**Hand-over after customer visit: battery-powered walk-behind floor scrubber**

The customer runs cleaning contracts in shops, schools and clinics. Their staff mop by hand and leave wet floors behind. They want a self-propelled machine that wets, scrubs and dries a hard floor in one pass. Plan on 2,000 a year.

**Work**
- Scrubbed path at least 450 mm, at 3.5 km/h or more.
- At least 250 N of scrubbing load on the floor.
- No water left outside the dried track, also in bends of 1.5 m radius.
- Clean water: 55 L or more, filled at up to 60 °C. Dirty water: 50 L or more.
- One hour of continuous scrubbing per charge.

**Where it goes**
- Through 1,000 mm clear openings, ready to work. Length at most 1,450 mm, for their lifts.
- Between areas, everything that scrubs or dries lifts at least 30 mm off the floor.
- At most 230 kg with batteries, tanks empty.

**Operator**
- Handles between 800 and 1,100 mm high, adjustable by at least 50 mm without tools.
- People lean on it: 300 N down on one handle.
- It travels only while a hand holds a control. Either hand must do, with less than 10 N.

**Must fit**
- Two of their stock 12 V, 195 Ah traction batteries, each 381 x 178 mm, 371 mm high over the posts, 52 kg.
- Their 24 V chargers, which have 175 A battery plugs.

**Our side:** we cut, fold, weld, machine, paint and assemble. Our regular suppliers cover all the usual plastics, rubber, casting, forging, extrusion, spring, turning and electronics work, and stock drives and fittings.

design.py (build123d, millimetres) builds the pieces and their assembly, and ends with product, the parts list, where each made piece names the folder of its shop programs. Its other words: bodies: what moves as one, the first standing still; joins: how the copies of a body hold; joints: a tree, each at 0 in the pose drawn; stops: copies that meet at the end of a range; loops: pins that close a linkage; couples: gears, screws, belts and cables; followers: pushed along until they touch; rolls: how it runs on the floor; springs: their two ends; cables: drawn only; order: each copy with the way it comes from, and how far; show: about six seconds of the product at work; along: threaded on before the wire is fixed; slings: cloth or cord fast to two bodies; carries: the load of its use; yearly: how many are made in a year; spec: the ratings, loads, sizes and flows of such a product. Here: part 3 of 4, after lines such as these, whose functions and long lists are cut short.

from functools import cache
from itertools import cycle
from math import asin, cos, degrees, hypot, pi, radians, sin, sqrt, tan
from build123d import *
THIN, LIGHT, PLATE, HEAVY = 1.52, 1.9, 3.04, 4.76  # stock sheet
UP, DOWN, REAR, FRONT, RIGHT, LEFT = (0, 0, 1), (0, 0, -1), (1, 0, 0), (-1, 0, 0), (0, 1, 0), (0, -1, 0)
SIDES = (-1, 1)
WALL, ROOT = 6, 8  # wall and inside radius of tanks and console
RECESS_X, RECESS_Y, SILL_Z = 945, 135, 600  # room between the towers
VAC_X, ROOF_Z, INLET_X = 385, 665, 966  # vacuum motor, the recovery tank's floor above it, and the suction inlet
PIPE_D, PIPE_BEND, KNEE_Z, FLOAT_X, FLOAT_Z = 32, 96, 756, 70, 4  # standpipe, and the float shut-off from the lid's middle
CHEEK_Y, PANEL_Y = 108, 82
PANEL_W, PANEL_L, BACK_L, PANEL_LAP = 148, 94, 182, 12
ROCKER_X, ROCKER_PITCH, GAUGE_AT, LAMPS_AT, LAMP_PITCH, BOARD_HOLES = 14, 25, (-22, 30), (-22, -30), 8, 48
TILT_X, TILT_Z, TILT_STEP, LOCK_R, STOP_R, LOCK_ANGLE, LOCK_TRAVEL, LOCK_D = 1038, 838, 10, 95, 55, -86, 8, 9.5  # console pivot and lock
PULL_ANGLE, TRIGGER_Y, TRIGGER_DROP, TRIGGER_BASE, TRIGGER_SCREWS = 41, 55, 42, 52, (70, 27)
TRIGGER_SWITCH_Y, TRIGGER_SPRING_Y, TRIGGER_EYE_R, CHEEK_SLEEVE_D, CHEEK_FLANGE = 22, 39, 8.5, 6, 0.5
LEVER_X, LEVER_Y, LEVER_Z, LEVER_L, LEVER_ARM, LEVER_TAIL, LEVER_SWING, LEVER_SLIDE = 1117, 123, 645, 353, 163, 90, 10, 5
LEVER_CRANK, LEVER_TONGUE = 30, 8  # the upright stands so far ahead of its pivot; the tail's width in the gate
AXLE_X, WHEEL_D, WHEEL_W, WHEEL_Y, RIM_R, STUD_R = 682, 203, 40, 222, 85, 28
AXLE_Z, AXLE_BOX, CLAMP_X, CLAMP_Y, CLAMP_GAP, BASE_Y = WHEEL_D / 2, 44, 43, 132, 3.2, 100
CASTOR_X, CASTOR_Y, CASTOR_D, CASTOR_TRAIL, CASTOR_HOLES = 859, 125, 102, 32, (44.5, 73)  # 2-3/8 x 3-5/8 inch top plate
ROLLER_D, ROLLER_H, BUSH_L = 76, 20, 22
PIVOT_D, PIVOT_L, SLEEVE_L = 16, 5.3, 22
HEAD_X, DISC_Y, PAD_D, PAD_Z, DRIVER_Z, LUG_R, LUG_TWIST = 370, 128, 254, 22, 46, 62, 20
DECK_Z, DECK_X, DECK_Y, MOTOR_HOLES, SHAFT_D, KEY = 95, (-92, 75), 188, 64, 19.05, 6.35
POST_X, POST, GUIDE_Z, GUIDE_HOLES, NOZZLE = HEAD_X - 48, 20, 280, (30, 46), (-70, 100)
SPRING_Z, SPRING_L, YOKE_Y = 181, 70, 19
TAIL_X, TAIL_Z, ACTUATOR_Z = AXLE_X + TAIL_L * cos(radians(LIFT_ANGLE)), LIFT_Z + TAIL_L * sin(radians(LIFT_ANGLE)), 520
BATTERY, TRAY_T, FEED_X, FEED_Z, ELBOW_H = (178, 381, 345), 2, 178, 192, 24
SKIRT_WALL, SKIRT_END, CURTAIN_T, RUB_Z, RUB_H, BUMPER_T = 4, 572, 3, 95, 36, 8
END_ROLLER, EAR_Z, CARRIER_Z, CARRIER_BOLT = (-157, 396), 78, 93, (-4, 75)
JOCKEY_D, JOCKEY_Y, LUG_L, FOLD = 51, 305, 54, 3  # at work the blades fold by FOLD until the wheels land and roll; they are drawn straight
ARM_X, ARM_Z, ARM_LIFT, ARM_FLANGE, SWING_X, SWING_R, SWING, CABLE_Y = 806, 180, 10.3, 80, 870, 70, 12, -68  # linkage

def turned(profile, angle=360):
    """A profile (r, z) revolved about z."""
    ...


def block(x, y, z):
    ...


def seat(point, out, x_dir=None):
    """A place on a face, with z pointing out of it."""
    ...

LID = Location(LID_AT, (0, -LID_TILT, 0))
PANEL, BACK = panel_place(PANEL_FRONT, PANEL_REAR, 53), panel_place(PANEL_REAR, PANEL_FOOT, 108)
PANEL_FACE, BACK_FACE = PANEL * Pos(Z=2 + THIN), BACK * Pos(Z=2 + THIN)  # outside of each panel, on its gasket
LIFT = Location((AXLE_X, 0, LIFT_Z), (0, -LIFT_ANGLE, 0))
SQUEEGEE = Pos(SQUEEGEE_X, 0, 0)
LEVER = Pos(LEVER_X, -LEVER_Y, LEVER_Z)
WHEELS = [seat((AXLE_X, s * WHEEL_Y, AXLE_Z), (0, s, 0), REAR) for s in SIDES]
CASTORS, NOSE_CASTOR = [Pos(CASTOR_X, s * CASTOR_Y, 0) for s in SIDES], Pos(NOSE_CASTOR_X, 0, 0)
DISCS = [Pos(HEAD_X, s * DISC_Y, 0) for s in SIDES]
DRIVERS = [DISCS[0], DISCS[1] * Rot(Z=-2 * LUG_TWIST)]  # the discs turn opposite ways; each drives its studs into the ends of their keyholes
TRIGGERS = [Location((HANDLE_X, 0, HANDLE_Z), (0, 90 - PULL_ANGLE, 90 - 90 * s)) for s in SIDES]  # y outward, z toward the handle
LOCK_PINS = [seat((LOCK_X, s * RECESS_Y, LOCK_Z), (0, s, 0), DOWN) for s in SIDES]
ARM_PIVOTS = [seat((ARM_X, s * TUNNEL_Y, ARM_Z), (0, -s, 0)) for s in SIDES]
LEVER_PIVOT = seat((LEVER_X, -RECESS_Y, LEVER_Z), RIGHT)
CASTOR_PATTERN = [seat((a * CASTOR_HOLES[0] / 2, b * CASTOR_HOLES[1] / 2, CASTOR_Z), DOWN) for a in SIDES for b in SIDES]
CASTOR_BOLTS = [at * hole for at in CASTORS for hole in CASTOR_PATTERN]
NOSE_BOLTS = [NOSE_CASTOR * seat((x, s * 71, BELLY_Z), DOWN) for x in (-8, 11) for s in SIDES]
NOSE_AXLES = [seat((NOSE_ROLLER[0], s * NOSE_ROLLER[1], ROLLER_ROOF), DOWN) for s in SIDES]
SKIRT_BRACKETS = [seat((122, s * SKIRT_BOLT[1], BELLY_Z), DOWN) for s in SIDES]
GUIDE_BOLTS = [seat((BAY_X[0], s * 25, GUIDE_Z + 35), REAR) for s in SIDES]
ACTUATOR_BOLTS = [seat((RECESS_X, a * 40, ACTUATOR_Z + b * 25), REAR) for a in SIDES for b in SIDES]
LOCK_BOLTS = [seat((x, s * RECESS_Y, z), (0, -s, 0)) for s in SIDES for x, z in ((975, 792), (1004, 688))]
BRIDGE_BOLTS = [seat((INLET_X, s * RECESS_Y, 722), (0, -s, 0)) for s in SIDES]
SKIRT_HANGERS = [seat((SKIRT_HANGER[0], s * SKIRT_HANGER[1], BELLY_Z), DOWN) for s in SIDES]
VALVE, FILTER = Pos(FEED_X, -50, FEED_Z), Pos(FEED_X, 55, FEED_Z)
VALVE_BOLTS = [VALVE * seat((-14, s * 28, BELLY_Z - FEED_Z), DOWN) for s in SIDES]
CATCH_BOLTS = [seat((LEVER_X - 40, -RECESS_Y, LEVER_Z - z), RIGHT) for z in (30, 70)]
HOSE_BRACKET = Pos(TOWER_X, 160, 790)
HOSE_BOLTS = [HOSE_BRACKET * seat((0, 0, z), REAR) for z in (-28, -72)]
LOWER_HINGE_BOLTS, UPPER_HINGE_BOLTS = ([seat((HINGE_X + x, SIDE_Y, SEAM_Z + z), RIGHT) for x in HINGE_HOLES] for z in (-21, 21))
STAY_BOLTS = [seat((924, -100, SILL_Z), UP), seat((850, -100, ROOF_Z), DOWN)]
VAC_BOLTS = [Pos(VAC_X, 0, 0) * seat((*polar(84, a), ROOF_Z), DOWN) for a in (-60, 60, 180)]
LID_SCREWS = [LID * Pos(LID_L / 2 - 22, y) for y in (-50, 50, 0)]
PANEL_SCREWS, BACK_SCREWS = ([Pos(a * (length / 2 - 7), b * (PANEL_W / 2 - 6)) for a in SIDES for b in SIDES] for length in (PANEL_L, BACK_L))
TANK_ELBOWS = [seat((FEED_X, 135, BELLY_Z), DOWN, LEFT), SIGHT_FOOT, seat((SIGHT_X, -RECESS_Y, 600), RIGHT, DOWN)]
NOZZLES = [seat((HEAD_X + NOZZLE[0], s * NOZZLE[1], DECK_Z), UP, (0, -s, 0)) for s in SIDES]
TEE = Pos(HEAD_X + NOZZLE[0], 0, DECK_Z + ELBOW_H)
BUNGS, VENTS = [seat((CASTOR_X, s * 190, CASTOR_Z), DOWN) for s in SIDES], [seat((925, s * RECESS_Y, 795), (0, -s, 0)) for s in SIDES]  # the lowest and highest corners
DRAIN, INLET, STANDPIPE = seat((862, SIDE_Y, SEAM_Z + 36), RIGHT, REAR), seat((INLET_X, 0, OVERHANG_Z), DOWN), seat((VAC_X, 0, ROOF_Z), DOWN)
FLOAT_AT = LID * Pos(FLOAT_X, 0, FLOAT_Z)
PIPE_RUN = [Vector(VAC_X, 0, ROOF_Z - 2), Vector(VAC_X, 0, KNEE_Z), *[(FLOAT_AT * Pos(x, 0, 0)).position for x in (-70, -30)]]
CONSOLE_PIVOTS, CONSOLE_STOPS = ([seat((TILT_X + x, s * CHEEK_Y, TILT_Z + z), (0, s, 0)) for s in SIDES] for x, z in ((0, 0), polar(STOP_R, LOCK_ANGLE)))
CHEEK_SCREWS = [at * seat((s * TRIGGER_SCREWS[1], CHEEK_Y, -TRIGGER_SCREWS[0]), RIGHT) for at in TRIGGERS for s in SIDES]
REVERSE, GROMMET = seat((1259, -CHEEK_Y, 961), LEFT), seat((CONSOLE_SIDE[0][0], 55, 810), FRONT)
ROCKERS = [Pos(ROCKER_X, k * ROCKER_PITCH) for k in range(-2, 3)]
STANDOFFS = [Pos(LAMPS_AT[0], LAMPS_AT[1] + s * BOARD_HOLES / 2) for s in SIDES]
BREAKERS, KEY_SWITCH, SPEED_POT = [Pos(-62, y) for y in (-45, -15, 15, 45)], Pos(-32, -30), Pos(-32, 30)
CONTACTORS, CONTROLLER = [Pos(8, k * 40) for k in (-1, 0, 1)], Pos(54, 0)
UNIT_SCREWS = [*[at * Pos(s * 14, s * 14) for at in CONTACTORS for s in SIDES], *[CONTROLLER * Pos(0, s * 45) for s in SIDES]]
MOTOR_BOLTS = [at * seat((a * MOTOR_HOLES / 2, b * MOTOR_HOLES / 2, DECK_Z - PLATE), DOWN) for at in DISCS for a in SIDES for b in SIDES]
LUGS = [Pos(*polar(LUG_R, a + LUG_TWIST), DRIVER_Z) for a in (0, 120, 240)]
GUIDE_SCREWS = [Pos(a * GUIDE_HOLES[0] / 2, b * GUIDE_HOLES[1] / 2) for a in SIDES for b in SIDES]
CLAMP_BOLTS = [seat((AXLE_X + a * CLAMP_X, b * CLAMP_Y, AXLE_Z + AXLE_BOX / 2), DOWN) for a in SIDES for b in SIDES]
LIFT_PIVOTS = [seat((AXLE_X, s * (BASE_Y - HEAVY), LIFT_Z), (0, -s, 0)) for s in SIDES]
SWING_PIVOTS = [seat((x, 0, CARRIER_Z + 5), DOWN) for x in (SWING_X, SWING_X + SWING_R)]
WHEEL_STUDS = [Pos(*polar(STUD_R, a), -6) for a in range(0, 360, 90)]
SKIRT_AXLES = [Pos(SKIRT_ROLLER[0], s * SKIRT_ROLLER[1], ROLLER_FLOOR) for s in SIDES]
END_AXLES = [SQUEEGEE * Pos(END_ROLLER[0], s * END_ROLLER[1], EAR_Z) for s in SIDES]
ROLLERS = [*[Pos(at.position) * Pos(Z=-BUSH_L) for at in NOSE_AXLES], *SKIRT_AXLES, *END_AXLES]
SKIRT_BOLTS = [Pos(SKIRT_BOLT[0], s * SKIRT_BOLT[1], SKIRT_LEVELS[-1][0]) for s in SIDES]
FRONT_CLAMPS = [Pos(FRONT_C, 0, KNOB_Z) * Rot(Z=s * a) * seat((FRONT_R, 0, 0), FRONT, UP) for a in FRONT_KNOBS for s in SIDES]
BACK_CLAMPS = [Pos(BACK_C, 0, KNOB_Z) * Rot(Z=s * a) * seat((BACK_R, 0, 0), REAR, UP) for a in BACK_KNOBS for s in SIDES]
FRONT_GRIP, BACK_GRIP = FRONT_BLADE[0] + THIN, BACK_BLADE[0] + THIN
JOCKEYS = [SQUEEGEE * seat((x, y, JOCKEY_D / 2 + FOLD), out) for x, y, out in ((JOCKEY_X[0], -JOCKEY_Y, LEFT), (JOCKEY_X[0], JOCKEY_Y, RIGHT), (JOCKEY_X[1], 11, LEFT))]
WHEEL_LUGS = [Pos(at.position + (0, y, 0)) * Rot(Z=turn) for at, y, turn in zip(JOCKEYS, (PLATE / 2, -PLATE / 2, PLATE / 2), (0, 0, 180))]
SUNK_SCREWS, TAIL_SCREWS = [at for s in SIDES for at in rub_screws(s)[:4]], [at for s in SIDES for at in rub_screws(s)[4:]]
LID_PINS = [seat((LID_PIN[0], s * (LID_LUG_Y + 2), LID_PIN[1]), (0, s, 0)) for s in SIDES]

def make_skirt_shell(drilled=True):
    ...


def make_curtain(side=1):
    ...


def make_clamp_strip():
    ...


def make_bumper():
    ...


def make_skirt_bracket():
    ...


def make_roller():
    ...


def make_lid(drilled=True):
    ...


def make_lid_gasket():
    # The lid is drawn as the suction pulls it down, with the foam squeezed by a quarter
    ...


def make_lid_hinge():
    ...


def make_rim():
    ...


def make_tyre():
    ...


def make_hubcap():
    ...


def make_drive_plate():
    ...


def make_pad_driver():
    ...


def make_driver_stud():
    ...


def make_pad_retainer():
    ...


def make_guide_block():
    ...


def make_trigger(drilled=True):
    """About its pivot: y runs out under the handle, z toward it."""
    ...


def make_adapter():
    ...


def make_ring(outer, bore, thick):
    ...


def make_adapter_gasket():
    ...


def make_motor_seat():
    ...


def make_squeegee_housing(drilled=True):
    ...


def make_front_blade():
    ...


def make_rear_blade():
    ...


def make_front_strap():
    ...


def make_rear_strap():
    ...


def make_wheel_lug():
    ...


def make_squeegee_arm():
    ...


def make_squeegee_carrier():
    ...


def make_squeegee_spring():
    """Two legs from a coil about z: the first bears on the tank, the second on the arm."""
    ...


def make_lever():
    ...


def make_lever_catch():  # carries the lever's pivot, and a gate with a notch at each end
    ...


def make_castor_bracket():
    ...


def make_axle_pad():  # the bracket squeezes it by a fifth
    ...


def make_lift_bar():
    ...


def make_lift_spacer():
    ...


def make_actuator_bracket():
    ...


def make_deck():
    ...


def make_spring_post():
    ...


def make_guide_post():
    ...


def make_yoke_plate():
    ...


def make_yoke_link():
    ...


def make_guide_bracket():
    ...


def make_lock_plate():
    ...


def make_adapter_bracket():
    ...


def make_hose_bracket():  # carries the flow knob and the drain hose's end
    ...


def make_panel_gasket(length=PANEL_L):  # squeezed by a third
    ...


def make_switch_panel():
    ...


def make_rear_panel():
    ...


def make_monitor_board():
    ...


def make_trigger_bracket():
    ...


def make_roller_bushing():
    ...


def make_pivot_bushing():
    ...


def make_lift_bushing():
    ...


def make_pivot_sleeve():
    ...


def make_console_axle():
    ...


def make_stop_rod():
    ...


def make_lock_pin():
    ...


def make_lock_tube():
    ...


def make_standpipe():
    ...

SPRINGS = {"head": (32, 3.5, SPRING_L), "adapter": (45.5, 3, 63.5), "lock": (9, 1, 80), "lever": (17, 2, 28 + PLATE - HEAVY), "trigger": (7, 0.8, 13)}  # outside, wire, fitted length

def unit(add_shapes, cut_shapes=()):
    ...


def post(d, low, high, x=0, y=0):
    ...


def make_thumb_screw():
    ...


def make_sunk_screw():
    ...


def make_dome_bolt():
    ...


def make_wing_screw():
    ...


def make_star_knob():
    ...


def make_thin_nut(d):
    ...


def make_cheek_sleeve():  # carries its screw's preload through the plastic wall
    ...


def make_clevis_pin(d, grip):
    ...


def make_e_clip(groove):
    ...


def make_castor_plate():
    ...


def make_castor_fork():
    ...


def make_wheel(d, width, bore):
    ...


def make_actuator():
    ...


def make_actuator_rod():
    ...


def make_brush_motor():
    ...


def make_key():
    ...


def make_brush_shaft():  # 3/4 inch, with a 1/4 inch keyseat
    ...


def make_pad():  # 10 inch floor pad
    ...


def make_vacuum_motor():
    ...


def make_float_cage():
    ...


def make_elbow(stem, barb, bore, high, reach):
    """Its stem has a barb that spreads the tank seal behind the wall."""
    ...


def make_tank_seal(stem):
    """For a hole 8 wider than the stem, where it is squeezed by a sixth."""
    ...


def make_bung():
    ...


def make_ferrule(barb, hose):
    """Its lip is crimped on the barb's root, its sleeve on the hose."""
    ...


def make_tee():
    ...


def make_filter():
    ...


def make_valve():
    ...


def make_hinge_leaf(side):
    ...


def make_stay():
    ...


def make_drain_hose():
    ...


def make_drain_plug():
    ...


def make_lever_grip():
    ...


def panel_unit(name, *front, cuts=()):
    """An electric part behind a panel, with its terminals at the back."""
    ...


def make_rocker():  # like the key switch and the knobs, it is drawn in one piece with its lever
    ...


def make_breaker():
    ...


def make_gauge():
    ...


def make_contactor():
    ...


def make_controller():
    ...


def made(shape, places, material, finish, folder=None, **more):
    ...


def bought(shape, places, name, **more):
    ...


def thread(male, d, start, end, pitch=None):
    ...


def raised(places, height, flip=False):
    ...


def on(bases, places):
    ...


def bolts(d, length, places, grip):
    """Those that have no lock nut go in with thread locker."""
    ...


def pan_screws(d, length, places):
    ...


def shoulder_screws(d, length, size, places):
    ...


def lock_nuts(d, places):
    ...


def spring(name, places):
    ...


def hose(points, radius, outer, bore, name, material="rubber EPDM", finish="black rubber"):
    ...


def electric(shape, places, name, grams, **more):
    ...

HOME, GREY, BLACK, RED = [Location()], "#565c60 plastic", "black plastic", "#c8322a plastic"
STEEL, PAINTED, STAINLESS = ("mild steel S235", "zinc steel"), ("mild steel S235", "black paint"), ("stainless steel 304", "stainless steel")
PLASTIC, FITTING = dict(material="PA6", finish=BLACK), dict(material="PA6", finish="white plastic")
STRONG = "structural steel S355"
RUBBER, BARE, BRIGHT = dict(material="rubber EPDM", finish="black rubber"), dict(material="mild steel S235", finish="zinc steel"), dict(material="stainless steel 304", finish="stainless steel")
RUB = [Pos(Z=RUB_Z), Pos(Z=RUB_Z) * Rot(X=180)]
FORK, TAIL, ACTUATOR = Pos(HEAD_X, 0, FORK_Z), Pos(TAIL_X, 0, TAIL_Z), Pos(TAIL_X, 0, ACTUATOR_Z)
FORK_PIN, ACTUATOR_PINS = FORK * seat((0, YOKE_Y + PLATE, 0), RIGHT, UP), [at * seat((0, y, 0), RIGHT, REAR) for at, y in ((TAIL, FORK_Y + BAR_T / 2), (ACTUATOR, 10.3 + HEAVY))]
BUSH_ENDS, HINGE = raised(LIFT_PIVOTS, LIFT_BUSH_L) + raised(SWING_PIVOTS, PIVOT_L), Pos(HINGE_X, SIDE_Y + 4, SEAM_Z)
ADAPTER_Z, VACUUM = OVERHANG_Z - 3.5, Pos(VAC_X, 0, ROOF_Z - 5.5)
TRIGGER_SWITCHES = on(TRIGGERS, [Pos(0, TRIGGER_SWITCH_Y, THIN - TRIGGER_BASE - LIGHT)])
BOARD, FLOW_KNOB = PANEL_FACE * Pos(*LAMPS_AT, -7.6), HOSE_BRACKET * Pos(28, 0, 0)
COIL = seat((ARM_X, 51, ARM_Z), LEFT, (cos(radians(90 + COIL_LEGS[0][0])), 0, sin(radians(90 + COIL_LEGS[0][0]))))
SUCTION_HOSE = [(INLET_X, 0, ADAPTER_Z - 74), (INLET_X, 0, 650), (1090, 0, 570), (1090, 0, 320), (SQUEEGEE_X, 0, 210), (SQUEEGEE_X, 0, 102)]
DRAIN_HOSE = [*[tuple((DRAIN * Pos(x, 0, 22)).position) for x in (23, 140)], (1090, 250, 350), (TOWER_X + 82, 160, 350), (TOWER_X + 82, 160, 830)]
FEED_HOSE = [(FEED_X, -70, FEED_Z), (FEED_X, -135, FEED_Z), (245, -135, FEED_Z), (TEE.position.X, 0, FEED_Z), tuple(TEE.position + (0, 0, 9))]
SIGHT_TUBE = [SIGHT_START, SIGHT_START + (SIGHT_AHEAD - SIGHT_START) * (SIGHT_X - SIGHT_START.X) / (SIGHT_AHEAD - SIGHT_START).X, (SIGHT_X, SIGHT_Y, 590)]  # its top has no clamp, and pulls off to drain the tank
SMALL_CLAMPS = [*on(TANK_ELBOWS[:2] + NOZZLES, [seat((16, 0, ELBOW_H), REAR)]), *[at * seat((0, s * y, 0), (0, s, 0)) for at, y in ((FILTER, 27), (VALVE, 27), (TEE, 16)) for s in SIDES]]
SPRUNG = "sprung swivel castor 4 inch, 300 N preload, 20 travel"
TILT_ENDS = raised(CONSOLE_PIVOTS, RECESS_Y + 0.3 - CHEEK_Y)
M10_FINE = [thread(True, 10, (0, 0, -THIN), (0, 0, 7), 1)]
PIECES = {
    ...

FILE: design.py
    "Axle pad": made(make_axle_pad, [Pos(AXLE_X, s * CLAMP_Y, AXLE_Z - AXLE_BOX / 2 - CLAMP_GAP) for s in SIDES], "rubber CR", "black rubber"),
    "Axle bolt": bolts(10, 30, CLAMP_BOLTS, PLATE),
    "Axle nut": lock_nuts(10, raised(CLAMP_BOLTS, -2 * HEAVY, True)),

    "Rim": made(make_rim, WHEELS, "PA6-GF30", BLACK),
    "Tyre": made(make_tyre, WHEELS, "rubber NR", "#8c8f90 rubber"),
    "Wheel nut": lock_nuts(6, on(WHEELS, WHEEL_STUDS)),
    "Hubcap": made(make_hubcap, WHEELS, "PP", RED),
    "Castor plate": bought(make_castor_plate, CASTORS, "swivel castor 4 inch", **BARE),
    "Castor fork": bought(make_castor_fork, CASTORS, "swivel castor 4 inch", **BARE),
    "Castor wheel": bought(lambda: make_wheel(CASTOR_D, 28, 10.1), on(CASTORS, [seat((CASTOR_TRAIL, 0, CASTOR_D / 2), RIGHT)]), "swivel castor 4 inch", material="PA6", finish=RED),

    "Castor screw": bolts(8, 20, CASTOR_BOLTS, 4),
    "Castor bracket": made(make_castor_bracket, [NOSE_CASTOR], *PAINTED),
    "Nose screw": bolts(8, 20, NOSE_BOLTS, HEAVY),
    "Nose castor": bought(make_castor_plate, [NOSE_CASTOR], SPRUNG, **BARE),
    "Nose fork": bought(make_castor_fork, [NOSE_CASTOR], SPRUNG, **BARE),
    "Nose wheel": bought(lambda: make_wheel(CASTOR_D, 28, 10.1), [NOSE_CASTOR * seat((CASTOR_TRAIL, 0, CASTOR_D / 2), RIGHT)], SPRUNG, material="PA6", finish=RED),
    "Nose bolt": bolts(8, 20, raised(on([NOSE_CASTOR], CASTOR_PATTERN), 0, True), HEAVY),
    "Nose nut": lock_nuts(8, raised(on([NOSE_CASTOR], CASTOR_PATTERN), 4)),
    # lift
    "Lift bar": made(make_lift_bar, [LIFT, LIFT * Rot(X=180)], STRONG, "black paint"),
    "Lift spacer": made(make_lift_spacer, [LIFT * Pos(x, 0, 0) for x in (-170, 170)], *PAINTED),
    "Lift bushing": made(make_lift_bushing, LIFT_PIVOTS, "phosphor bronze", "bronze"),
    "Pivot bushing": made(make_pivot_bushing, SWING_PIVOTS + ARM_PIVOTS, "phosphor bronze", "bronze"),
    "Pivot sleeve": made(make_pivot_sleeve, raised(ARM_PIVOTS[1:], PIVOT_L), "stainless steel 303", "stainless steel"),
    "Pivot washer": bought(lambda: make_ring(20, 10.5, 2), [*BUSH_ENDS, *raised(ARM_PIVOTS[:1], PIVOT_L), *TILT_ENDS], "ISO7089 M10"),
    "Pivot bolt": bolts(10, 30, raised(LIFT_PIVOTS + SWING_PIVOTS, 0, True), HEAVY),
    "Pivot nut": lock_nuts(10, raised(BUSH_ENDS, 2)),
    "Actuator bracket": made(make_actuator_bracket, [Pos(RECESS_X, 0, ACTUATOR_Z) * Rot(X=a) for a in (0, 180)], *STEEL),
    "Actuator screw": bolts(8, 20, ACTUATOR_BOLTS, HEAVY),
    "Actuator": electric(make_actuator, [ACTUATOR], "linear actuator 24 V 40 W 1500 N, 55 stroke", 2200),
    "Actuator rod": bought(make_actuator_rod, [TAIL], "linear actuator 24 V 40 W 1500 N, 55 stroke", **BARE),
    "Actuator pin": bought(lambda: make_clevis_pin(10, 35), ACTUATOR_PINS, "grooved clevis pin 10x39", **BARE),
    "Actuator clip": bought(lambda: make_e_clip(8), raised(ACTUATOR_PINS, -36.1), "DIN6799 8"),
    # scrub head
    "Deck": made(make_deck, [Pos(HEAD_X, 0, DECK_Z)], *PAINTED),
    "Spring post": made(make_spring_post, [Pos(HEAD_X, 0, DECK_Z)], *PAINTED),
    "Guide post": made(make_guide_post, [Pos(POST_X, 0, DECK_Z)], *PAINTED),
    "Guide bracket": made(make_guide_bracket, [Pos(POST_X, 0, GUIDE_Z)], *STEEL, threads=[thread(False, 5, at.position, at.position - (0, 0, HEAVY)) for at in GUIDE_SCREWS]),
    "Guide bolt": bolts(8, 20, GUIDE_BOLTS, HEAVY),
    "Guide block": made(make_guide_block, [Pos(POST_X, 0, GUIDE_Z)], "acetal (POM)", "white plastic"),
    "Guide screw": bolts(5, 10, on([Pos(POST_X, 0, GUIDE_Z)], GUIDE_SCREWS), 3),
    "Spring washer": bought(lambda: make_ring(34, 21, 3), [Pos(HEAD_X, 0, SPRING_Z - 3)], "washer ISO 7092 M20", **BARE),
    "Head spring": spring("head", [Pos(HEAD_X, 0, SPRING_Z)]),
    "Yoke plate": made(make_yoke_plate, [Pos(HEAD_X, 0, SPRING_Z + SPRING_L)], *PAINTED),
    "Yoke link": made(make_yoke_link, [FORK * Pos(0, s * (YOKE_Y + PLATE / 2)) for s in SIDES], *PAINTED),
    "Fork pin": bought(lambda: make_clevis_pin(12, 44.3), [FORK_PIN], "grooved clevis pin 12x48", **BARE),
    "Fork clip": bought(lambda: make_e_clip(9), raised([FORK_PIN], -45.45), "DIN6799 9"),
    "Brush motor": electric(make_brush_motor, raised(DISCS, DECK_Z), "gear motor 24 V 560 W 200 rpm", 7000,
                            threads=[thread(False, 10, (a * MOTOR_HOLES / 2, b * MOTOR_HOLES / 2, 0), (a * MOTOR_HOLES / 2, b * MOTOR_HOLES / 2, 20)) for a in SIDES for b in SIDES]),
    "Brush shaft": bought(make_brush_shaft, raised(DISCS, DRIVER_Z), "gear motor 24 V 560 W 200 rpm", **BARE, threads=[thread(False, 8, (0, 0, 4), (0, 0, 26))]),
    "Motor screw": bolts(10, 20, MOTOR_BOLTS, 0),
    "Key": bought(make_key, raised(DISCS, DRIVER_Z), "parallel key 6.35x6.35x25", **BARE),
    "Drive plate": made(make_drive_plate, DISCS, "PA6-GF30", BLACK),
    "Shaft washer": bought(lambda: make_ring(24, 8.4, 2), raised(DISCS, DRIVER_Z, True), "washer ISO 7093 M8", **BARE),
    "Shaft screw": bolts(8, 20, raised(DISCS, DRIVER_Z, True), 2),
    "Pad driver": made(make_pad_driver, DRIVERS, "PP", BLACK),
    "Driver stud": made(make_driver_stud, on(DRIVERS, LUGS), "PA6-GF30", BLACK),
    "Stud screw": pan_screws(6.3, 25, raised(on(DRIVERS, LUGS), 8)),
    "Pad": bought(make_pad, DISCS, "floor pad 10 inch", material="felt", finish="#a8322c felt"),
    "Pad retainer": made(make_pad_retainer, raised(DISCS, PAD_Z), "PP", BLACK),
    "Retainer screw": pan_screws(6.3, 16, raised(DISCS, PAD_Z - 3, True)),
    # solution
    "Elbow": bought(lambda: make_elbow(14, 10, 6.5, ELBOW_H, 31), TANK_ELBOWS + NOZZLES, "barbed elbow for 10 hose", **FITTING),
    "Elbow seal": bought(lambda: make_tank_seal(14), TANK_ELBOWS + NOZZLES, "tank seal for 14 stem", **RUBBER),
    "Bung": bought(make_bung, BUNGS, "barbed bung 14", **RUBBER),
    "Tee": bought(make_tee, [TEE], "barbed tee for 10 hose", **FITTING),
    "Filter": bought(make_filter, [FILTER], "bowl strainer 80 mesh for 10 hose", **FITTING),
    "Valve": electric(make_valve, [VALVE], "solenoid valve 24 V 8 W with throttle", 250),
    "Valve plunger": bought(lambda: unit((post(8.9, -20, 5),)), [VALVE], "solenoid valve 24 V 8 W with throttle", **BRIGHT),
    "Valve screw": bolts(6, 16, VALVE_BOLTS, 4),
    "Short hose": hose([(FEED_X, 124, FEED_Z), (FEED_X, 79, FEED_Z)], 0, 15, 9.5, "rubber hose 9.5x15, 45 long"),
    "Link hose": hose([(FEED_X, 31, FEED_Z), (FEED_X, -30, FEED_Z)], 0, 15, 9.5, "rubber hose 9.5x15, 61 long"),
    "Feed hose": hose(FEED_HOSE, 24, 15, 9.5, "rubber hose 9.5x15, 310 long"),
    "Deck hose": bought(lambda: make_ring(15, 9.5, 80), on([TEE], [seat((0, s * 9, 0), (0, s, 0)) for s in SIDES]), "rubber hose 9.5x15, 80 long", **RUBBER),
    "Sight tube": hose(SIGHT_TUBE, 80, 15, 9.5, "silicone tube 9.5x15, 435 long", "silicone", "clear"),
    "Hose clamp": bought(lambda: make_ring(16.6, 15, 7), SMALL_CLAMPS, "ear clamp 15", **BRIGHT, flexible=True),
    "Feed ferrule": bought(lambda: make_ferrule(10, 15), [Pos(FEED_HOSE[-1])], "crimp ferrule for 9.5x15 hose", **BRIGHT),
    "Hose bracket": made(make_hose_bracket, [HOSE_BRACKET], *PAINTED),
    "Hose bracket screw": bolts(6, 16, HOSE_BOLTS, PLATE),
    "Flow knob": bought(lambda: unit((post(30, 0, 20), post(10, -14, 0), post(6, -26, -14))), [FLOW_KNOB], "rotary control cable with knob", **PLASTIC, threads=[thread(True, 10, (0, 0, 0), (0, 0, -14), 1)]),
    # skirt
    "Skirt shell": made(make_skirt_shell, HOME, "ABS", GREY),
    "Skirt bracket": made(make_skirt_bracket, [Pos(at.position) for at in SKIRT_BRACKETS], *STEEL),
    "Bracket screw": bolts(8, 20, SKIRT_BRACKETS, HEAVY),
    "Skirt bolt": bought(make_dome_bolt, SKIRT_BOLTS, "mushroom head bolt M6x20", **BARE, threads=[thread(True, 6, (0, 0, 0), (0, 0, -20))]),
    "Skirt nut": lock_nuts(6, raised(SKIRT_BOLTS, -SKIRT_WALL - HEAVY, True)),
    "Skirt spacer": bought(lambda: make_ring(14, 6.4, 9), SKIRT_HANGERS, "nylon spacer 6.4x14x9", **PLASTIC),
    "Hanger washer": bought(lambda: make_ring(12, 6.4, 1.6), raised(SKIRT_HANGERS, 9 + SKIRT_WALL), "ISO7089 M6"),
    "Hanger screw": bolts(6, 25, SKIRT_HANGERS, 9 + SKIRT_WALL + 1.6),
    "Right curtain": made(make_curtain, HOME, "rubber NR", "black rubber"),
    "Left curtain": made(lambda: make_curtain(-1), HOME, "rubber NR", "black rubber"),
    "Clamp strip": made(make_clamp_strip, RUB, *PAINTED),
    "Bumper": made(make_bumper, RUB, "rubber NR", "black rubber"),
    "Strip screw": bought(make_sunk_screw, raised(SUNK_SCREWS, CURTAIN_T + PLATE), "countersunk screw ISO 7046 M5x20", **BARE, threads=[thread(True, 5, (0, 0, -2.3), (0, 0, -20))]),
    "Tail screw": pan_screws(5, 20, raised(TAIL_SCREWS, CURTAIN_T + PLATE)),
    "Strip nut": lock_nuts(5, raised(SUNK_SCREWS + TAIL_SCREWS, -SKIRT_WALL - 0.33, True)),
    "Roller": made(make_roller, ROLLERS, "PP", "#c9cbc8 plastic"),
    "Roller bushing": made(make_roller_bushing, ROLLERS, "stainless steel 303", "stainless steel"),
    "Roller washer": bought(lambda: make_ring(16, 8.4, 1.6), raised(NOSE_AXLES + SKIRT_AXLES + END_AXLES, BUSH_L), "ISO7089 M8"),
    "Roller screw": bolts(8, 35, NOSE_AXLES + END_AXLES, BUSH_L + 1.6),
    "Roller bolt": bolts(8, 40, SKIRT_AXLES, BUSH_L + 1.6),
    "Backing washer": bought(lambda: make_ring(24, 8.4, 2), raised(SKIRT_AXLES, -SKIRT_WALL, True), "washer ISO 7093 M8", **BARE),
    "Roller nut": lock_nuts(8, raised(SKIRT_AXLES, -SKIRT_WALL - 2, True)),
    # recovery
    "Tank hinge": bought(lambda: make_hinge_leaf(-1), [HINGE], "continuous hinge 64x400", **BRIGHT),
    "Tank hinge leaf": bought(lambda: make_hinge_leaf(1), [HINGE], "continuous hinge 64x400", **BRIGHT),
    "Hinge screw": bolts(6, 12, LOWER_HINGE_BOLTS + UPPER_HINGE_BOLTS, 1.5),
    "Stay": bought(make_stay, HOME, "nylon cord lanyard 3x485 with eyes", material="webbing", finish="black fabric", flexible=True),
    "Stay screw": bolts(6, 16, STAY_BOLTS, 4),
    "Lid": made(make_lid, [LID], "PC", "clear"),
    "Lid gasket": made(make_lid_gasket, [LID], "foam", "black foam"),
    "Lid hinge": made(make_lid_hinge, [LID], *STAINLESS),
    "Lid pin": bought(lambda: unit((post(3, 0, 16),)), raised(on([LID], LID_PINS), -16), "knurled pin 3x16", **BRIGHT),
    "Lid screw": pan_screws(4, 12, raised(LID_SCREWS[:2], THIN) + raised(LID_SCREWS[2:], THIN + 4)),
    "Vacuum motor": electric(make_vacuum_motor, [VACUUM], "three-stage vacuum motor 24 V 500 W", 2600),
    "Motor seat": made(make_motor_seat, [STANDPIPE], "foam", "black foam"),
    "Vacuum spacer": bought(lambda: make_ring(14, 6.4, 85), VAC_BOLTS, "spacer tube 6.4x14x85", **BRIGHT),
    "Vacuum screw": bolts(6, 100, VAC_BOLTS, 90),
    "Pipe seal": bought(lambda: make_tank_seal(PIPE_D), [STANDPIPE, DRAIN], "tank seal for 32 tube", **RUBBER),
    "Standpipe": made(make_standpipe, [Pos(PIPE_RUN[0])], *STAINLESS),
    "Float cage": bought(make_float_cage, [FLOAT_AT], "clamp-on float shut-off for 32 tube", material="PP", finish=BLACK),
    "Float": bought(lambda: unit((Solid.make_sphere(25),)), [FLOAT_AT * Pos(Z=-83)], "clamp-on float shut-off for 32 tube", material="PP", finish="white plastic", grams=12),
    "Drain elbow": bought(lambda: make_elbow(PIPE_D, PIPE_D, 26, 22, 50), [DRAIN], "barbed elbow for 32 hose", **FITTING),
    "Drain hose": bought(make_drain_hose, HOME, "cuffed drain hose 30.5x38", **RUBBER),
    "Drain plug": bought(make_drain_plug, [Pos(DRAIN_HOSE[-1])], "expanding plug 32", material="rubber EPDM", finish=RED),
    "Suction hose": hose(SUCTION_HOSE, 60, 42, 35, "cuffed vacuum hose 35"),
    "Drain ferrule": bought(lambda: make_ferrule(PIPE_D, 38), [seat(DRAIN_HOSE[0], REAR)], "crimp ferrule for 38 hose", **BRIGHT),
    "Adapter bracket": made(make_adapter_bracket, [Pos(INLET_X, 0, BRIDGE_BOLTS[0].position.Z)], *STEEL),
    "Adapter screw": bolts(8, 20, BRIDGE_BOLTS, HEAVY + PLATE),
    "Adapter": made(make_adapter, [Pos(INLET_X, 0, ADAPTER_Z)], "ABS", BLACK),
    "Adapter gasket": made(make_adapter_gasket, [Pos(INLET_X, 0, ADAPTER_Z)], "foam", "black foam"),
    "Adapter spring": spring("adapter", [Pos(INLET_X, 0, BRIDGE_BOLTS[0].position.Z + 30)]),
    # squeegee
    "Squeegee arm": made(make_squeegee_arm, [Pos(ARM_X, 0, ARM_Z)], *PAINTED),
    "Arm screw": bolts(10, 20, ARM_PIVOTS[:1], PIVOT_L + 2),
    "Coil washer": bought(lambda: make_ring(30, 10.5, 2.5), raised(ARM_PIVOTS[1:], PIVOT_L + SLEEVE_L), "washer ISO 7093 M10", **BARE),
    "Spring screw": bolts(10, 45, ARM_PIVOTS[1:], PIVOT_L + SLEEVE_L + 2.5),
    "Squeegee spring": made(make_squeegee_spring, [COIL], "spring steel", "zinc steel"),
    "Squeegee carrier": made(make_squeegee_carrier, [Pos(SWING_X, 0, CARRIER_Z)], *PAINTED),
    "Star knob": bought(make_star_knob, [SQUEEGEE * Pos(CARRIER_BOLT[0], s * CARRIER_BOLT[1], CARRIER_Z + HEAVY) for s in SIDES], "star knob M8x20", **PLASTIC, threads=[thread(True, 8, (0, 0, 0), (0, 0, -20))]),

    "Squeegee housing": made(make_squeegee_housing, [SQUEEGEE], "aluminium A380", "grey paint"),
    "Front blade": made(make_front_blade, [SQUEEGEE], "rubber CR", "#b5392e rubber"),
    "Rear blade": made(make_rear_blade, [SQUEEGEE], "rubber CR", "#b5392e rubber"),
    "Front strap": made(make_front_strap, [SQUEEGEE], *STAINLESS),
    "Rear strap": made(make_rear_strap, [SQUEEGEE], *STAINLESS),
    "Wing screw": bought(make_wing_screw, on([SQUEEGEE], raised(FRONT_CLAMPS, FRONT_GRIP) + raised(BACK_CLAMPS, BACK_GRIP)), "wing screw M6x14", **PLASTIC, threads=[thread(True, 6, (0, 0, 0), (0, 0, -14))]),
    "Wheel lug": made(make_wheel_lug, WHEEL_LUGS, *STAINLESS),
    "Squeegee wheel": bought(lambda: make_wheel(JOCKEY_D, 20, 8.1), raised(JOCKEYS, 10.5), "wheel 2 inch", material="PA6", finish="#c9cbc8 plastic"),
    "Wheel screw": shoulder_screws(8, 21, 6, JOCKEYS),
    "Lug nut": lock_nuts(6, raised(JOCKEYS, -PLATE, True)),
    "Lever": made(make_lever, [LEVER], STRONG, "black paint"),
    "Lever grip": bought(make_lever_grip, [LEVER * Pos(-LEVER_CRANK, 0, LEVER_L - HEAVY / 2)], "soft grip for flat bar 28x5", material="TPE", finish=RED),
    "Lever spacer": bought(lambda: make_ring(20, 12.2, RECESS_Y - LEVER_Y - PLATE), raised([LEVER_PIVOT], PLATE), "nylon spacer 12.2x20x9", **PLASTIC),
    "Lever spring": spring("lever", raised([LEVER_PIVOT], RECESS_Y - LEVER_Y + HEAVY)),
    "Lever screw": shoulder_screws(12, 40, 10, raised([LEVER_PIVOT], PLATE)),
    "Lever catch": made(make_lever_catch, [Pos(LEVER_X, -RECESS_Y, LEVER_Z - LEVER_TAIL)], STRONG, "zinc steel"),
    "Catch screw": bolts(6, 16, CATCH_BOLTS, PLATE),
    # console
    "Lock plate": made(make_lock_plate, [Pos(TILT_X, s * (RECESS_Y - HEAVY / 2), TILT_Z) for s in SIDES], *PAINTED),
    "Lock screw": bolts(8, 20, LOCK_BOLTS, HEAVY),
    "Console axle": made(make_console_axle, raised(CONSOLE_PIVOTS[:1], -CHEEK_Y), "stainless steel 303", "stainless steel",
                         threads=[thread(False, 10, (0, 0, s * (RECESS_Y + 0.3)), (0, 0, s * (RECESS_Y - 20.7))) for s in SIDES]),
    "Console spacer": bought(lambda: make_ring(24, 16.2, SLEEVE_L), CONSOLE_PIVOTS, "nylon spacer 16.2x24x22", **PLASTIC),
    "Console screw": bolts(10, 16, TILT_ENDS, 2),
    "Stop rod": made(make_stop_rod, raised(CONSOLE_STOPS[:1], -CHEEK_Y), "stainless steel 303", "stainless steel"),
    "Lock tube": made(make_lock_tube, raised(LOCK_PINS[:1], -13.5 - LOCK_TRAVEL, True), *STAINLESS),
    "Tube clip": bought(lambda: make_ring(28, 14, 0.4), raised(LOCK_PINS, CHEEK_Y - RECESS_Y), "push-on retaining clip 14", **BRIGHT, flexible=True),
    "Lock pin": made(make_lock_pin, LOCK_PINS, "stainless steel 303", "stainless steel", threads=[thread(False, 5, (LOCK_D / 2, 0, -11), (-LOCK_D / 2, 0, -11))]),
    "Lock spring": spring("lock", raised(LOCK_PINS[:1], 40 - RECESS_Y, True)),
    "Thumb screw": bought(make_thumb_screw, on(LOCK_PINS, [seat((20, 0, -11), REAR)]), "ISO4762 M5x25"),
    "Trigger bracket": made(make_trigger_bracket, TRIGGERS, *STEEL),
    "Cheek nut": bought(lambda: unit((post(7.9, 0, 2), post(5.4, -0.9, 0)), (post(4, -1, 2),)), raised(CHEEK_SCREWS, -WALL - LIGHT, True), "CLINCH M4"),
    "Cheek sleeve": bought(make_cheek_sleeve, CHEEK_SCREWS, "flanged compression sleeve 4.3x6x6", **BRIGHT),
    "Cheek screw": pan_screws(4, 12, raised(CHEEK_SCREWS, CHEEK_FLANGE)),
    "Trigger": made(make_trigger, on(TRIGGERS, [Pos(0, TRIGGER_Y, -TRIGGER_DROP)]), "PA6-GF30", RED),
    "Trigger pin": bought(lambda: unit((post(4, 0, 20),)), on(TRIGGERS, [seat((-10, TRIGGER_Y, -TRIGGER_DROP), REAR)]), "knurled pin 4x20", **BRIGHT),
    "Trigger spring": spring("trigger", on(TRIGGERS, [Pos(0, TRIGGER_SPRING_Y, -TRIGGER_BASE)])),
    "Spring peg": pan_screws(3, 6, on(TRIGGERS, [seat((0, TRIGGER_SPRING_Y, -TRIGGER_BASE - LIGHT), DOWN)])),
    "Trigger switch": electric(lambda: panel_unit("Trigger switch", post(7, -2, 1), turned([(0, 0.45), (4, 0.45), (3.5, 1), (0, 1)]), cuts=[post(4.1, -7.6, 1)]), TRIGGER_SWITCHES, "snap-in plunger switch 24 V 3 A", 8),
    "Switch plunger": bought(lambda: unit((post(4, -3, 5 + LIGHT - THIN),)), TRIGGER_SWITCHES, "snap-in plunger switch 24 V 3 A", **PLASTIC),
    "Reverse button": electric(lambda: panel_unit("Reverse button", turned([(0, -9), (7.5, -9), (8.4, -6.4), (7.9, -6.4), (7.9, 0), (12, 0), (12, 2), (7.5, 2), (7.5, 4), (0, 4)])), [REVERSE],
                               "snap-in push button 16 mm 24 V 3 A", 12),
    "Grommet": bought(lambda: unit((turned([(12, 2), (19, 2), (19, 0), (16, 0), (16, -6), (18, -6), (18, -8), (12, -8)]),)), [GROMMET], "grommet 32", **RUBBER),
    "Panel gasket": made(make_panel_gasket, raised([PANEL], -0.5), "foam", "black foam"),
    "Switch panel": made(make_switch_panel, [PANEL_FACE], *PAINTED),
    "Rocker": electric(make_rocker, on([PANEL_FACE], ROCKERS[:4]), "sealed rocker switch 24 V 15 A", 25),
    "Lift switch": electric(make_rocker, on([PANEL_FACE], ROCKERS[4:]), "sealed two-pole reversing rocker switch (on)-off-(on) 24 V 15 A", 25),
    "Gauge": electric(make_gauge, [PANEL_FACE * Pos(*GAUGE_AT)], "ammeter 40 A as brush pressure gauge", 30),
    "Standoff": bought(lambda: make_ring(4.2, 3, 6), raised(on([PANEL_FACE], STANDOFFS), 0, True), "STANDOFF M3x6"),
    "Monitor board": made(make_monitor_board, [BOARD], "FR4", "green plastic"),
    "Board screw": pan_screws(3, 6, raised(on([PANEL_FACE], STANDOFFS), -7.6, True)),
    "Rear gasket": made(lambda: make_panel_gasket(BACK_L), raised([BACK], -0.5), "foam", "black foam"),
    "Rear panel": made(make_rear_panel, [BACK_FACE], *PAINTED),
    "Panel screw": pan_screws(4, 12, on([PANEL_FACE], PANEL_SCREWS) + on([BACK_FACE], BACK_SCREWS)),
    "Breaker": electric(make_breaker, on([BACK_FACE], BREAKERS[:3]), "circuit breaker 35 A", 40, threads=M10_FINE),
    "Control breaker": electric(make_breaker, on([BACK_FACE], BREAKERS[3:]), "circuit breaker 12 A", 40, threads=M10_FINE),
    "Key switch": electric(lambda: panel_unit("Key switch", post(16, -2, 8), block((-1, 1), (-7, 7), (8, 30))), [BACK_FACE * KEY_SWITCH], "key switch 24 V 15 A", 80,
                           threads=[thread(True, 16, (0, 0, -THIN), (0, 0, 8), 1)]),
    "Key nut": bought(lambda: make_thin_nut(16), [BACK_FACE * KEY_SWITCH], "panel nut M16x1", **BARE, threads=[thread(False, 16, (0, 0, 0), (0, 0, 5), 1)]),
    "Speed pot": electric(lambda: panel_unit("Speed pot", post(10, -2, 7), post(6, 7, 20)), [BACK_FACE * SPEED_POT], "potentiometer 4.7 kilohm", 20, threads=M10_FINE),
    "Speed knob": bought(lambda: unit((post(26, 8, 24),), (post(6, 8, 20),)), [BACK_FACE * SPEED_POT], "clamp-on collet knob for 6 shaft", **PLASTIC),
    "Panel nut": bought(lambda: make_thin_nut(10), [*on([BACK_FACE], [*BREAKERS, SPEED_POT]), *raised([FLOW_KNOB], -PLATE, True)], "ISO4035 M10x1"),
    "Contactor": electric(make_contactor, on([BACK_FACE], CONTACTORS), "contactor 24 V 80 A with coil diode", 350,
                          threads=[thread(False, 4, (s * 14, s * 14, -THIN), (s * 14, s * 14, -12)) for s in SIDES]),
    "Controller": electric(make_controller, [BACK_FACE * CONTROLLER], "traction speed controller 24 V 45 A with overload trip", 500,
                           threads=[thread(False, 4, (0, s * 45, -THIN), (0, s * 45, -12)) for s in SIDES]),
    "Unit screw": pan_screws(4, 10, on([BACK_FACE], UNIT_SCREWS)),
}


def copies(name):
    shape, places, _ = PIECES[name]
    piece = shape()
    return [at * piece for at in places]


if __name__ == "__main__":
    assembly = Compound(children=[
        *copies("Solution tank"),  # Solution tank
        *copies("Recovery tank"),  # Recovery tank
        *copies("Console"),  # Console
        *copies("Insert M10"),  # Insert M10
        *copies("Insert M8"),  # Insert M8
        *copies("Insert M6"),  # Insert M6
        *copies("Insert M4"),  # Insert M4
        *copies("Fill screen"),  # Fill screen
        *copies("Fill screw"),  # Fill screw
        *copies("Fill cover"),  # Fill cover
        *copies("Battery tray"),  # Battery tray
        *copies("Battery"),  # Battery
        *copies("Connector"),  # Connector
        *copies("Connector screw"),  # Connector screw
        *copies("Fuse"),  # Fuse
        *copies("Fuse screw"),  # Fuse screw
        *copies("Harness clip"),  # Harness clip
        *copies("Clip screw"),  # Clip screw
        *copies("Base plate"),  # Base plate
        *copies("Base screw"),  # Base screw
        *copies("Outrigger"),  # Outrigger
        *copies("Transaxle"),  # Transaxle
        *copies("Axle shaft"),  # Axle shaft
        *copies("Axle bracket"),  # Axle bracket
        *copies("Axle pad"),  # Axle pad
        *copies("Axle bolt"),  # Axle bolt
        *copies("Axle nut"),  # Axle nut
        *copies("Rim"),  # Rim
        *copies("Tyre"),  # Tyre
        *copies("Wheel nut"),  # Wheel nut
        *copies("Hubcap"),  # Hubcap
        *copies("Castor plate"),  # Castor plate
        *copies("Castor fork"),  # Castor fork
        *copies("Castor wheel"),  # Castor wheel
        *copies("Castor screw"),  # Castor screw
        *copies("Castor bracket"),  # Castor bracket
        *copies("Nose screw"),  # Nose screw
        *copies("Nose castor"),  # Nose castor
        *copies("Nose fork"),  # Nose fork
        *copies("Nose wheel"),  # Nose wheel
        *copies("Nose bolt"),  # Nose bolt
        *copies("Nose nut"),  # Nose nut
        *copies("Lift bar"),  # Lift bar
        *copies("Lift spacer"),  # Lift spacer
        *copies("Lift bushing"),  # Lift bushing
        *copies("Pivot bushing"),  # Pivot bushing
        *copies("Pivot sleeve"),  # Pivot sleeve
        *copies("Pivot washer"),  # Pivot washer
        *copies("Pivot bolt"),  # Pivot bolt
        *copies("Pivot nut"),  # Pivot nut
        *copies("Actuator bracket"),  # Actuator bracket
        *copies("Actuator screw"),  # Actuator screw
        *copies("Actuator"),  # Actuator
        *copies("Actuator rod"),  # Actuator rod
        *copies("Actuator pin"),  # Actuator pin
        *copies("Actuator clip"),  # Actuator clip
        *copies("Deck"),  # Deck
        *copies("Spring post"),  # Spring post
        *copies("Guide post"),  # Guide post
        *copies("Guide bracket"),  # Guide bracket
        *copies("Guide bolt"),  # Guide bolt
        *copies("Guide block"),  # Guide block
        *copies("Guide screw"),  # Guide screw
        *copies("Spring washer"),  # Spring washer
        *copies("Head spring"),  # Head spring
        *copies("Yoke plate"),  # Yoke plate
        *copies("Yoke link"),  # Yoke link
        *copies("Fork pin"),  # Fork pin
        *copies("Fork clip"),  # Fork clip
        *copies("Brush motor"),  # Brush motor
        *copies("Brush shaft"),  # Brush shaft
        *copies("Motor screw"),  # Motor screw
        *copies("Key"),  # Key
        *copies("Drive plate"),  # Drive plate
        *copies("Shaft washer"),  # Shaft washer
        *copies("Shaft screw"),  # Shaft screw
        *copies("Pad driver"),  # Pad driver
        *copies("Driver stud"),  # Driver stud
        *copies("Stud screw"),  # Stud screw
        *copies("Pad"),  # Pad
        *copies("Pad retainer"),  # Pad retainer
        *copies("Retainer screw"),  # Retainer screw
        *copies("Elbow"),  # Elbow
        *copies("Elbow seal"),  # Elbow seal
        *copies("Bung"),  # Bung
        *copies("Tee"),  # Tee
        *copies("Filter"),  # Filter
        *copies("Valve"),  # Valve
        *copies("Valve plunger"),  # Valve plunger
        *copies("Valve screw"),  # Valve screw
        *copies("Short hose"),  # Short hose
        *copies("Link hose"),  # Link hose
        *copies("Feed hose"),  # Feed hose
        *copies("Deck hose"),  # Deck hose
        *copies("Sight tube"),  # Sight tube
        *copies("Hose clamp"),  # Hose clamp
        *copies("Feed ferrule"),  # Feed ferrule
        *copies("Hose bracket"),  # Hose bracket
        *copies("Hose bracket screw"),  # Hose bracket screw
        *copies("Flow knob"),  # Flow knob
        *copies("Skirt shell"),  # Skirt shell
        *copies("Skirt bracket"),  # Skirt bracket
        *copies("Bracket screw"),  # Bracket screw
        *copies("Skirt bolt"),  # Skirt bolt
        *copies("Skirt nut"),  # Skirt nut
        *copies("Skirt spacer"),  # Skirt spacer
        *copies("Hanger washer"),  # Hanger washer
        *copies("Hanger screw"),  # Hanger screw
        *copies("Right curtain"),  # Right curtain
        *copies("Left curtain"),  # Left curtain
        *copies("Clamp strip"),  # Clamp strip
        *copies("Bumper"),  # Bumper
        *copies("Strip screw"),  # Strip screw
        *copies("Tail screw"),  # Tail screw
        *copies("Strip nut"),  # Strip nut
        *copies("Roller"),  # Roller
        *copies("Roller bushing"),  # Roller bushing
        *copies("Roller washer"),  # Roller washer
        *copies("Roller screw"),  # Roller screw
        *copies("Roller bolt"),  # Roller bolt
        *copies("Backing washer"),  # Backing washer
        *copies("Roller nut"),  # Roller nut
        *copies("Tank hinge"),  # Tank hinge
        *copies("Tank hinge leaf"),  # Tank hinge leaf
        *copies("Hinge screw"),  # Hinge screw
        *copies("Stay"),  # Stay
        *copies("Stay screw"),  # Stay screw
        *copies("Lid"),  # Lid
        *copies("Lid gasket"),  # Lid gasket
        *copies("Lid hinge"),  # Lid hinge
        *copies("Lid pin"),  # Lid pin
        *copies("Lid screw"),  # Lid screw
        *copies("Vacuum motor"),  # Vacuum motor
        *copies("Motor seat"),  # Motor seat
        *copies("Vacuum spacer"),  # Vacuum spacer
        *copies("Vacuum screw"),  # Vacuum screw
        *copies("Pipe seal"),  # Pipe seal
        *copies("Standpipe"),  # Standpipe
        *copies("Float cage"),  # Float cage
        *copies("Float"),  # Float
        *copies("Drain elbow"),  # Drain elbow
        *copies("Drain hose"),  # Drain hose
        *copies("Drain plug"),  # Drain plug
        *copies("Suction hose"),  # Suction hose
        *copies("Drain ferrule"),  # Drain ferrule
        *copies("Adapter bracket"),  # Adapter bracket
        *copies("Adapter screw"),  # Adapter screw
        *copies("Adapter"),  # Adapter
        *copies("Adapter gasket"),  # Adapter gasket
        *copies("Adapter spring"),  # Adapter spring
        *copies("Squeegee arm"),  # Squeegee arm
        *copies("Arm screw"),  # Arm screw
        *copies("Coil washer"),  # Coil washer
        *copies("Spring screw"),  # Spring screw
        *copies("Squeegee spring"),  # Squeegee spring
        *copies("Squeegee carrier"),  # Squeegee carrier
        *copies("Star knob"),  # Star knob
        *copies("Squeegee housing"),  # Squeegee housing
        *copies("Front blade"),  # Front blade
        *copies("Rear blade"),  # Rear blade
        *copies("Front strap"),  # Front strap
        *copies("Rear strap"),  # Rear strap
        *copies("Wing screw"),  # Wing screw
        *copies("Wheel lug"),  # Wheel lug
        *copies("Squeegee wheel"),  # Squeegee wheel
        *copies("Wheel screw"),  # Wheel screw
        *copies("Lug nut"),  # Lug nut
        *copies("Lever"),  # Lever
        *copies("Lever grip"),  # Lever grip
        *copies("Lever spacer"),  # Lever spacer
        *copies("Lever spring"),  # Lever spring
        *copies("Lever screw"),  # Lever screw
        *copies("Lever catch"),  # Lever catch
        *copies("Catch screw"),  # Catch screw
        *copies("Lock plate"),  # Lock plate
        *copies("Lock screw"),  # Lock screw
        *copies("Console axle"),  # Console axle
        *copies("Console spacer"),  # Console spacer
        *copies("Console screw"),  # Console screw
        *copies("Stop rod"),  # Stop rod
        *copies("Lock tube"),  # Lock tube
        *copies("Tube clip"),  # Tube clip
        *copies("Lock pin"),  # Lock pin
        *copies("Lock spring"),  # Lock spring
        *copies("Thumb screw"),  # Thumb screw
        *copies("Trigger bracket"),  # Trigger bracket
        *copies("Cheek nut"),  # Cheek nut
        *copies("Cheek sleeve"),  # Cheek sleeve
        *copies("Cheek screw"),  # Cheek screw
        *copies("Trigger"),  # Trigger
        *copies("Trigger pin"),  # Trigger pin
        *copies("Trigger spring"),  # Trigger spring
        *copies("Spring peg"),  # Spring peg
        *copies("Trigger switch"),  # Trigger switch
        *copies("Switch plunger"),  # Switch plunger
        *copies("Reverse button"),  # Reverse button
        *copies("Grommet"),  # Grommet
        *copies("Panel gasket"),  # Panel gasket
        *copies("Switch panel"),  # Switch panel
        *copies("Rocker"),  # Rocker
        *copies("Lift switch"),  # Lift switch
        *copies("Gauge"),  # Gauge
        *copies("Standoff"),  # Standoff
        *copies("Monitor board"),  # Monitor board
        *copies("Board screw"),  # Board screw
        *copies("Rear gasket"),  # Rear gasket
        *copies("Rear panel"),  # Rear panel
        *copies("Panel screw"),  # Panel screw
        *copies("Breaker"),  # Breaker
        *copies("Control breaker"),  # Control breaker
        *copies("Key switch"),  # Key switch
        *copies("Key nut"),  # Key nut
        *copies("Speed pot"),  # Speed pot
        *copies("Speed knob"),  # Speed knob
        *copies("Panel nut"),  # Panel nut
        *copies("Contactor"),  # Contactor
        *copies("Controller"),  # Controller
        *copies("Unit screw"),  # Unit screw
    ])


# ---------------------------------------------------------------- How it moves and holds together
def each(text):
    """The copies in a list such as "Roller, Elbow-4-5, Tyre-1": all of a piece, a run of them, or one."""
    found = []
    for name, *run in (item.split("-") for item in text.split(", ")):
        first, last = (int(run[0]), int(run[-1])) if run else (1, len(PIECES[name][1]))
        found += [f"{name}-{k}" for k in range(first, last + 1)]
    return found


def place(copy):
    name, number = copy.split("-")
    return PIECES[name][1][int(number) - 1]


def xyz(vector):
    return [round(v, 4) for v in Vector(vector)]


def point(at, *local):
    return xyz((at * Pos(*local)).position if local else at.position)


def way(at, local=UP):
    return xyz((at * Pos(local)).position - at.position)


def joint(kind, moves, base, at, axis=UP, span=None, **more):
    """A joint is named after the body that it moves; its axis is given at its place."""
    return {"name": moves, "type": kind, "on": base, "moves": moves, "at": point(at), "axis": way(at, axis), **({"range": span} if span else {}), **more}


def joined(first, second, how):
    """Each of the first to the one in the same place among the second, or to the only one."""
    return [[a, b, how] for a, b in zip(each(first), cycle(each(second)))]


def stops(name, *ends):
    return [{"joint": name, "at": at, "between": each(pair)} for at, pair in ends]


def coil(copy, start, end):
    length = SPRINGS[copy.split()[0].lower()][2]
    return {"copy": copy, "from": [start, point(place(copy))], "to": [end, point(place(copy), 0, 0, length)]}


PAIR = (1, 2)

BODIES = {
    "frame": each("Solution tank"),
    **{f"drive {k}": each(f"Axle shaft-{k}, Rim-{k}, Tyre-{k}, Wheel nut-{4 * k - 3}-{4 * k}, Hubcap-{k}") for k in PAIR},
    **{f"castor {k}": [f"Castor fork-{k}"] for k in PAIR}, **{f"castor wheel {k}": [f"Castor wheel-{k}"] for k in PAIR}, "nose castor": each("Nose fork"), "nose wheel": each("Nose wheel"),
    **{f"roller {k}": [f"Roller-{k}"] for k in range(1, 7)}, **{f"squeegee wheel {k}": [f"Squeegee wheel-{k}"] for k in range(1, 4)},
    "actuator": each("Actuator"), "ram": each("Actuator rod"), "lift": each("Lift bar, Lift spacer, Actuator pin-1, Actuator clip-1"),
    "head": each("Deck, Spring post, Guide post, Spring washer, Brush motor, Motor screw, Elbow seal-4-5, Elbow-4-5, Tee, Deck hose, Hose clamp-3-4, Hose clamp-9-10, Feed ferrule"),
    "yoke": each("Yoke plate, Yoke link, Fork pin, Fork clip"),
    **{f"disc {k}": each(f"Brush shaft-{k}, Key-{k}, Drive plate-{k}, Shaft washer-{k}, Shaft screw-{k}, Pad driver-{k}, Pad-{k}, Pad retainer-{k}, Retainer screw-{k}, "
                         f"Driver stud-{3 * k - 2}-{3 * k}, Stud screw-{3 * k - 2}-{3 * k}") for k in PAIR},
    "valve": each("Valve plunger"), "cover": each("Fill cover"), "float": each("Float"), "lid": each("Lid, Lid gasket, Lid pin"),
    "tank": each("Recovery tank, Insert M6-1-8, Insert M4-1-3, Tank hinge leaf, Hinge screw-5-8, Stay screw-2, Lid hinge, Lid screw, Vacuum motor, Motor seat, Vacuum spacer, Vacuum screw, Pipe seal, Standpipe, "
                 "Float cage, Drain elbow, Drain ferrule"),
    "arm": each("Squeegee arm, Pivot bushing-1-2, Pivot washer-3-4, Pivot bolt-3-4, Pivot nut-3-4"),
    "squeegee": each("Squeegee carrier, Star knob, Squeegee housing, Front blade, Rear blade, Front strap, Rear strap, Wing screw, Wheel lug, Wheel screw, Lug nut, "
                     "Roller bushing-5-6, Roller washer-5-6, Roller screw-3-4"),
    "lever": each("Lever, Lever grip"),
    "console": each("Console, Insert M4-6-13, Console axle, Console spacer, Pivot washer-6-7, Console screw, Stop rod, Lock tube, Tube clip, Lock spring, "
                    "Trigger bracket, Cheek nut, Cheek sleeve, Cheek screw, Trigger spring, Spring peg, Trigger switch, Reverse button, Grommet, Panel gasket, Switch panel, Rocker, Lift switch, Gauge, Standoff, "
                    "Monitor board, Board screw, Rear gasket, Rear panel, Panel screw, Breaker, Control breaker, Key switch, Key nut, Speed pot, Speed knob, Panel nut-1-5, Contactor, Controller, Unit screw"),
    **{f"lock {k}": each(f"Lock pin-{k}, Thumb screw-{k}") for k in PAIR}, **{f"trigger {k}": each(f"Trigger-{k}, Trigger pin-{k}") for k in PAIR},
    **{f"switch {k}": [f"Switch plunger-{k}"] for k in PAIR}}
BODY_OF = {copy: body for body, members in BODIES.items() for copy in members}
PULL, TANK_OPEN, LID_OPEN, FLOAT_RISE, VALVE_LIFT = 6.5, 75, 142, 41, 8
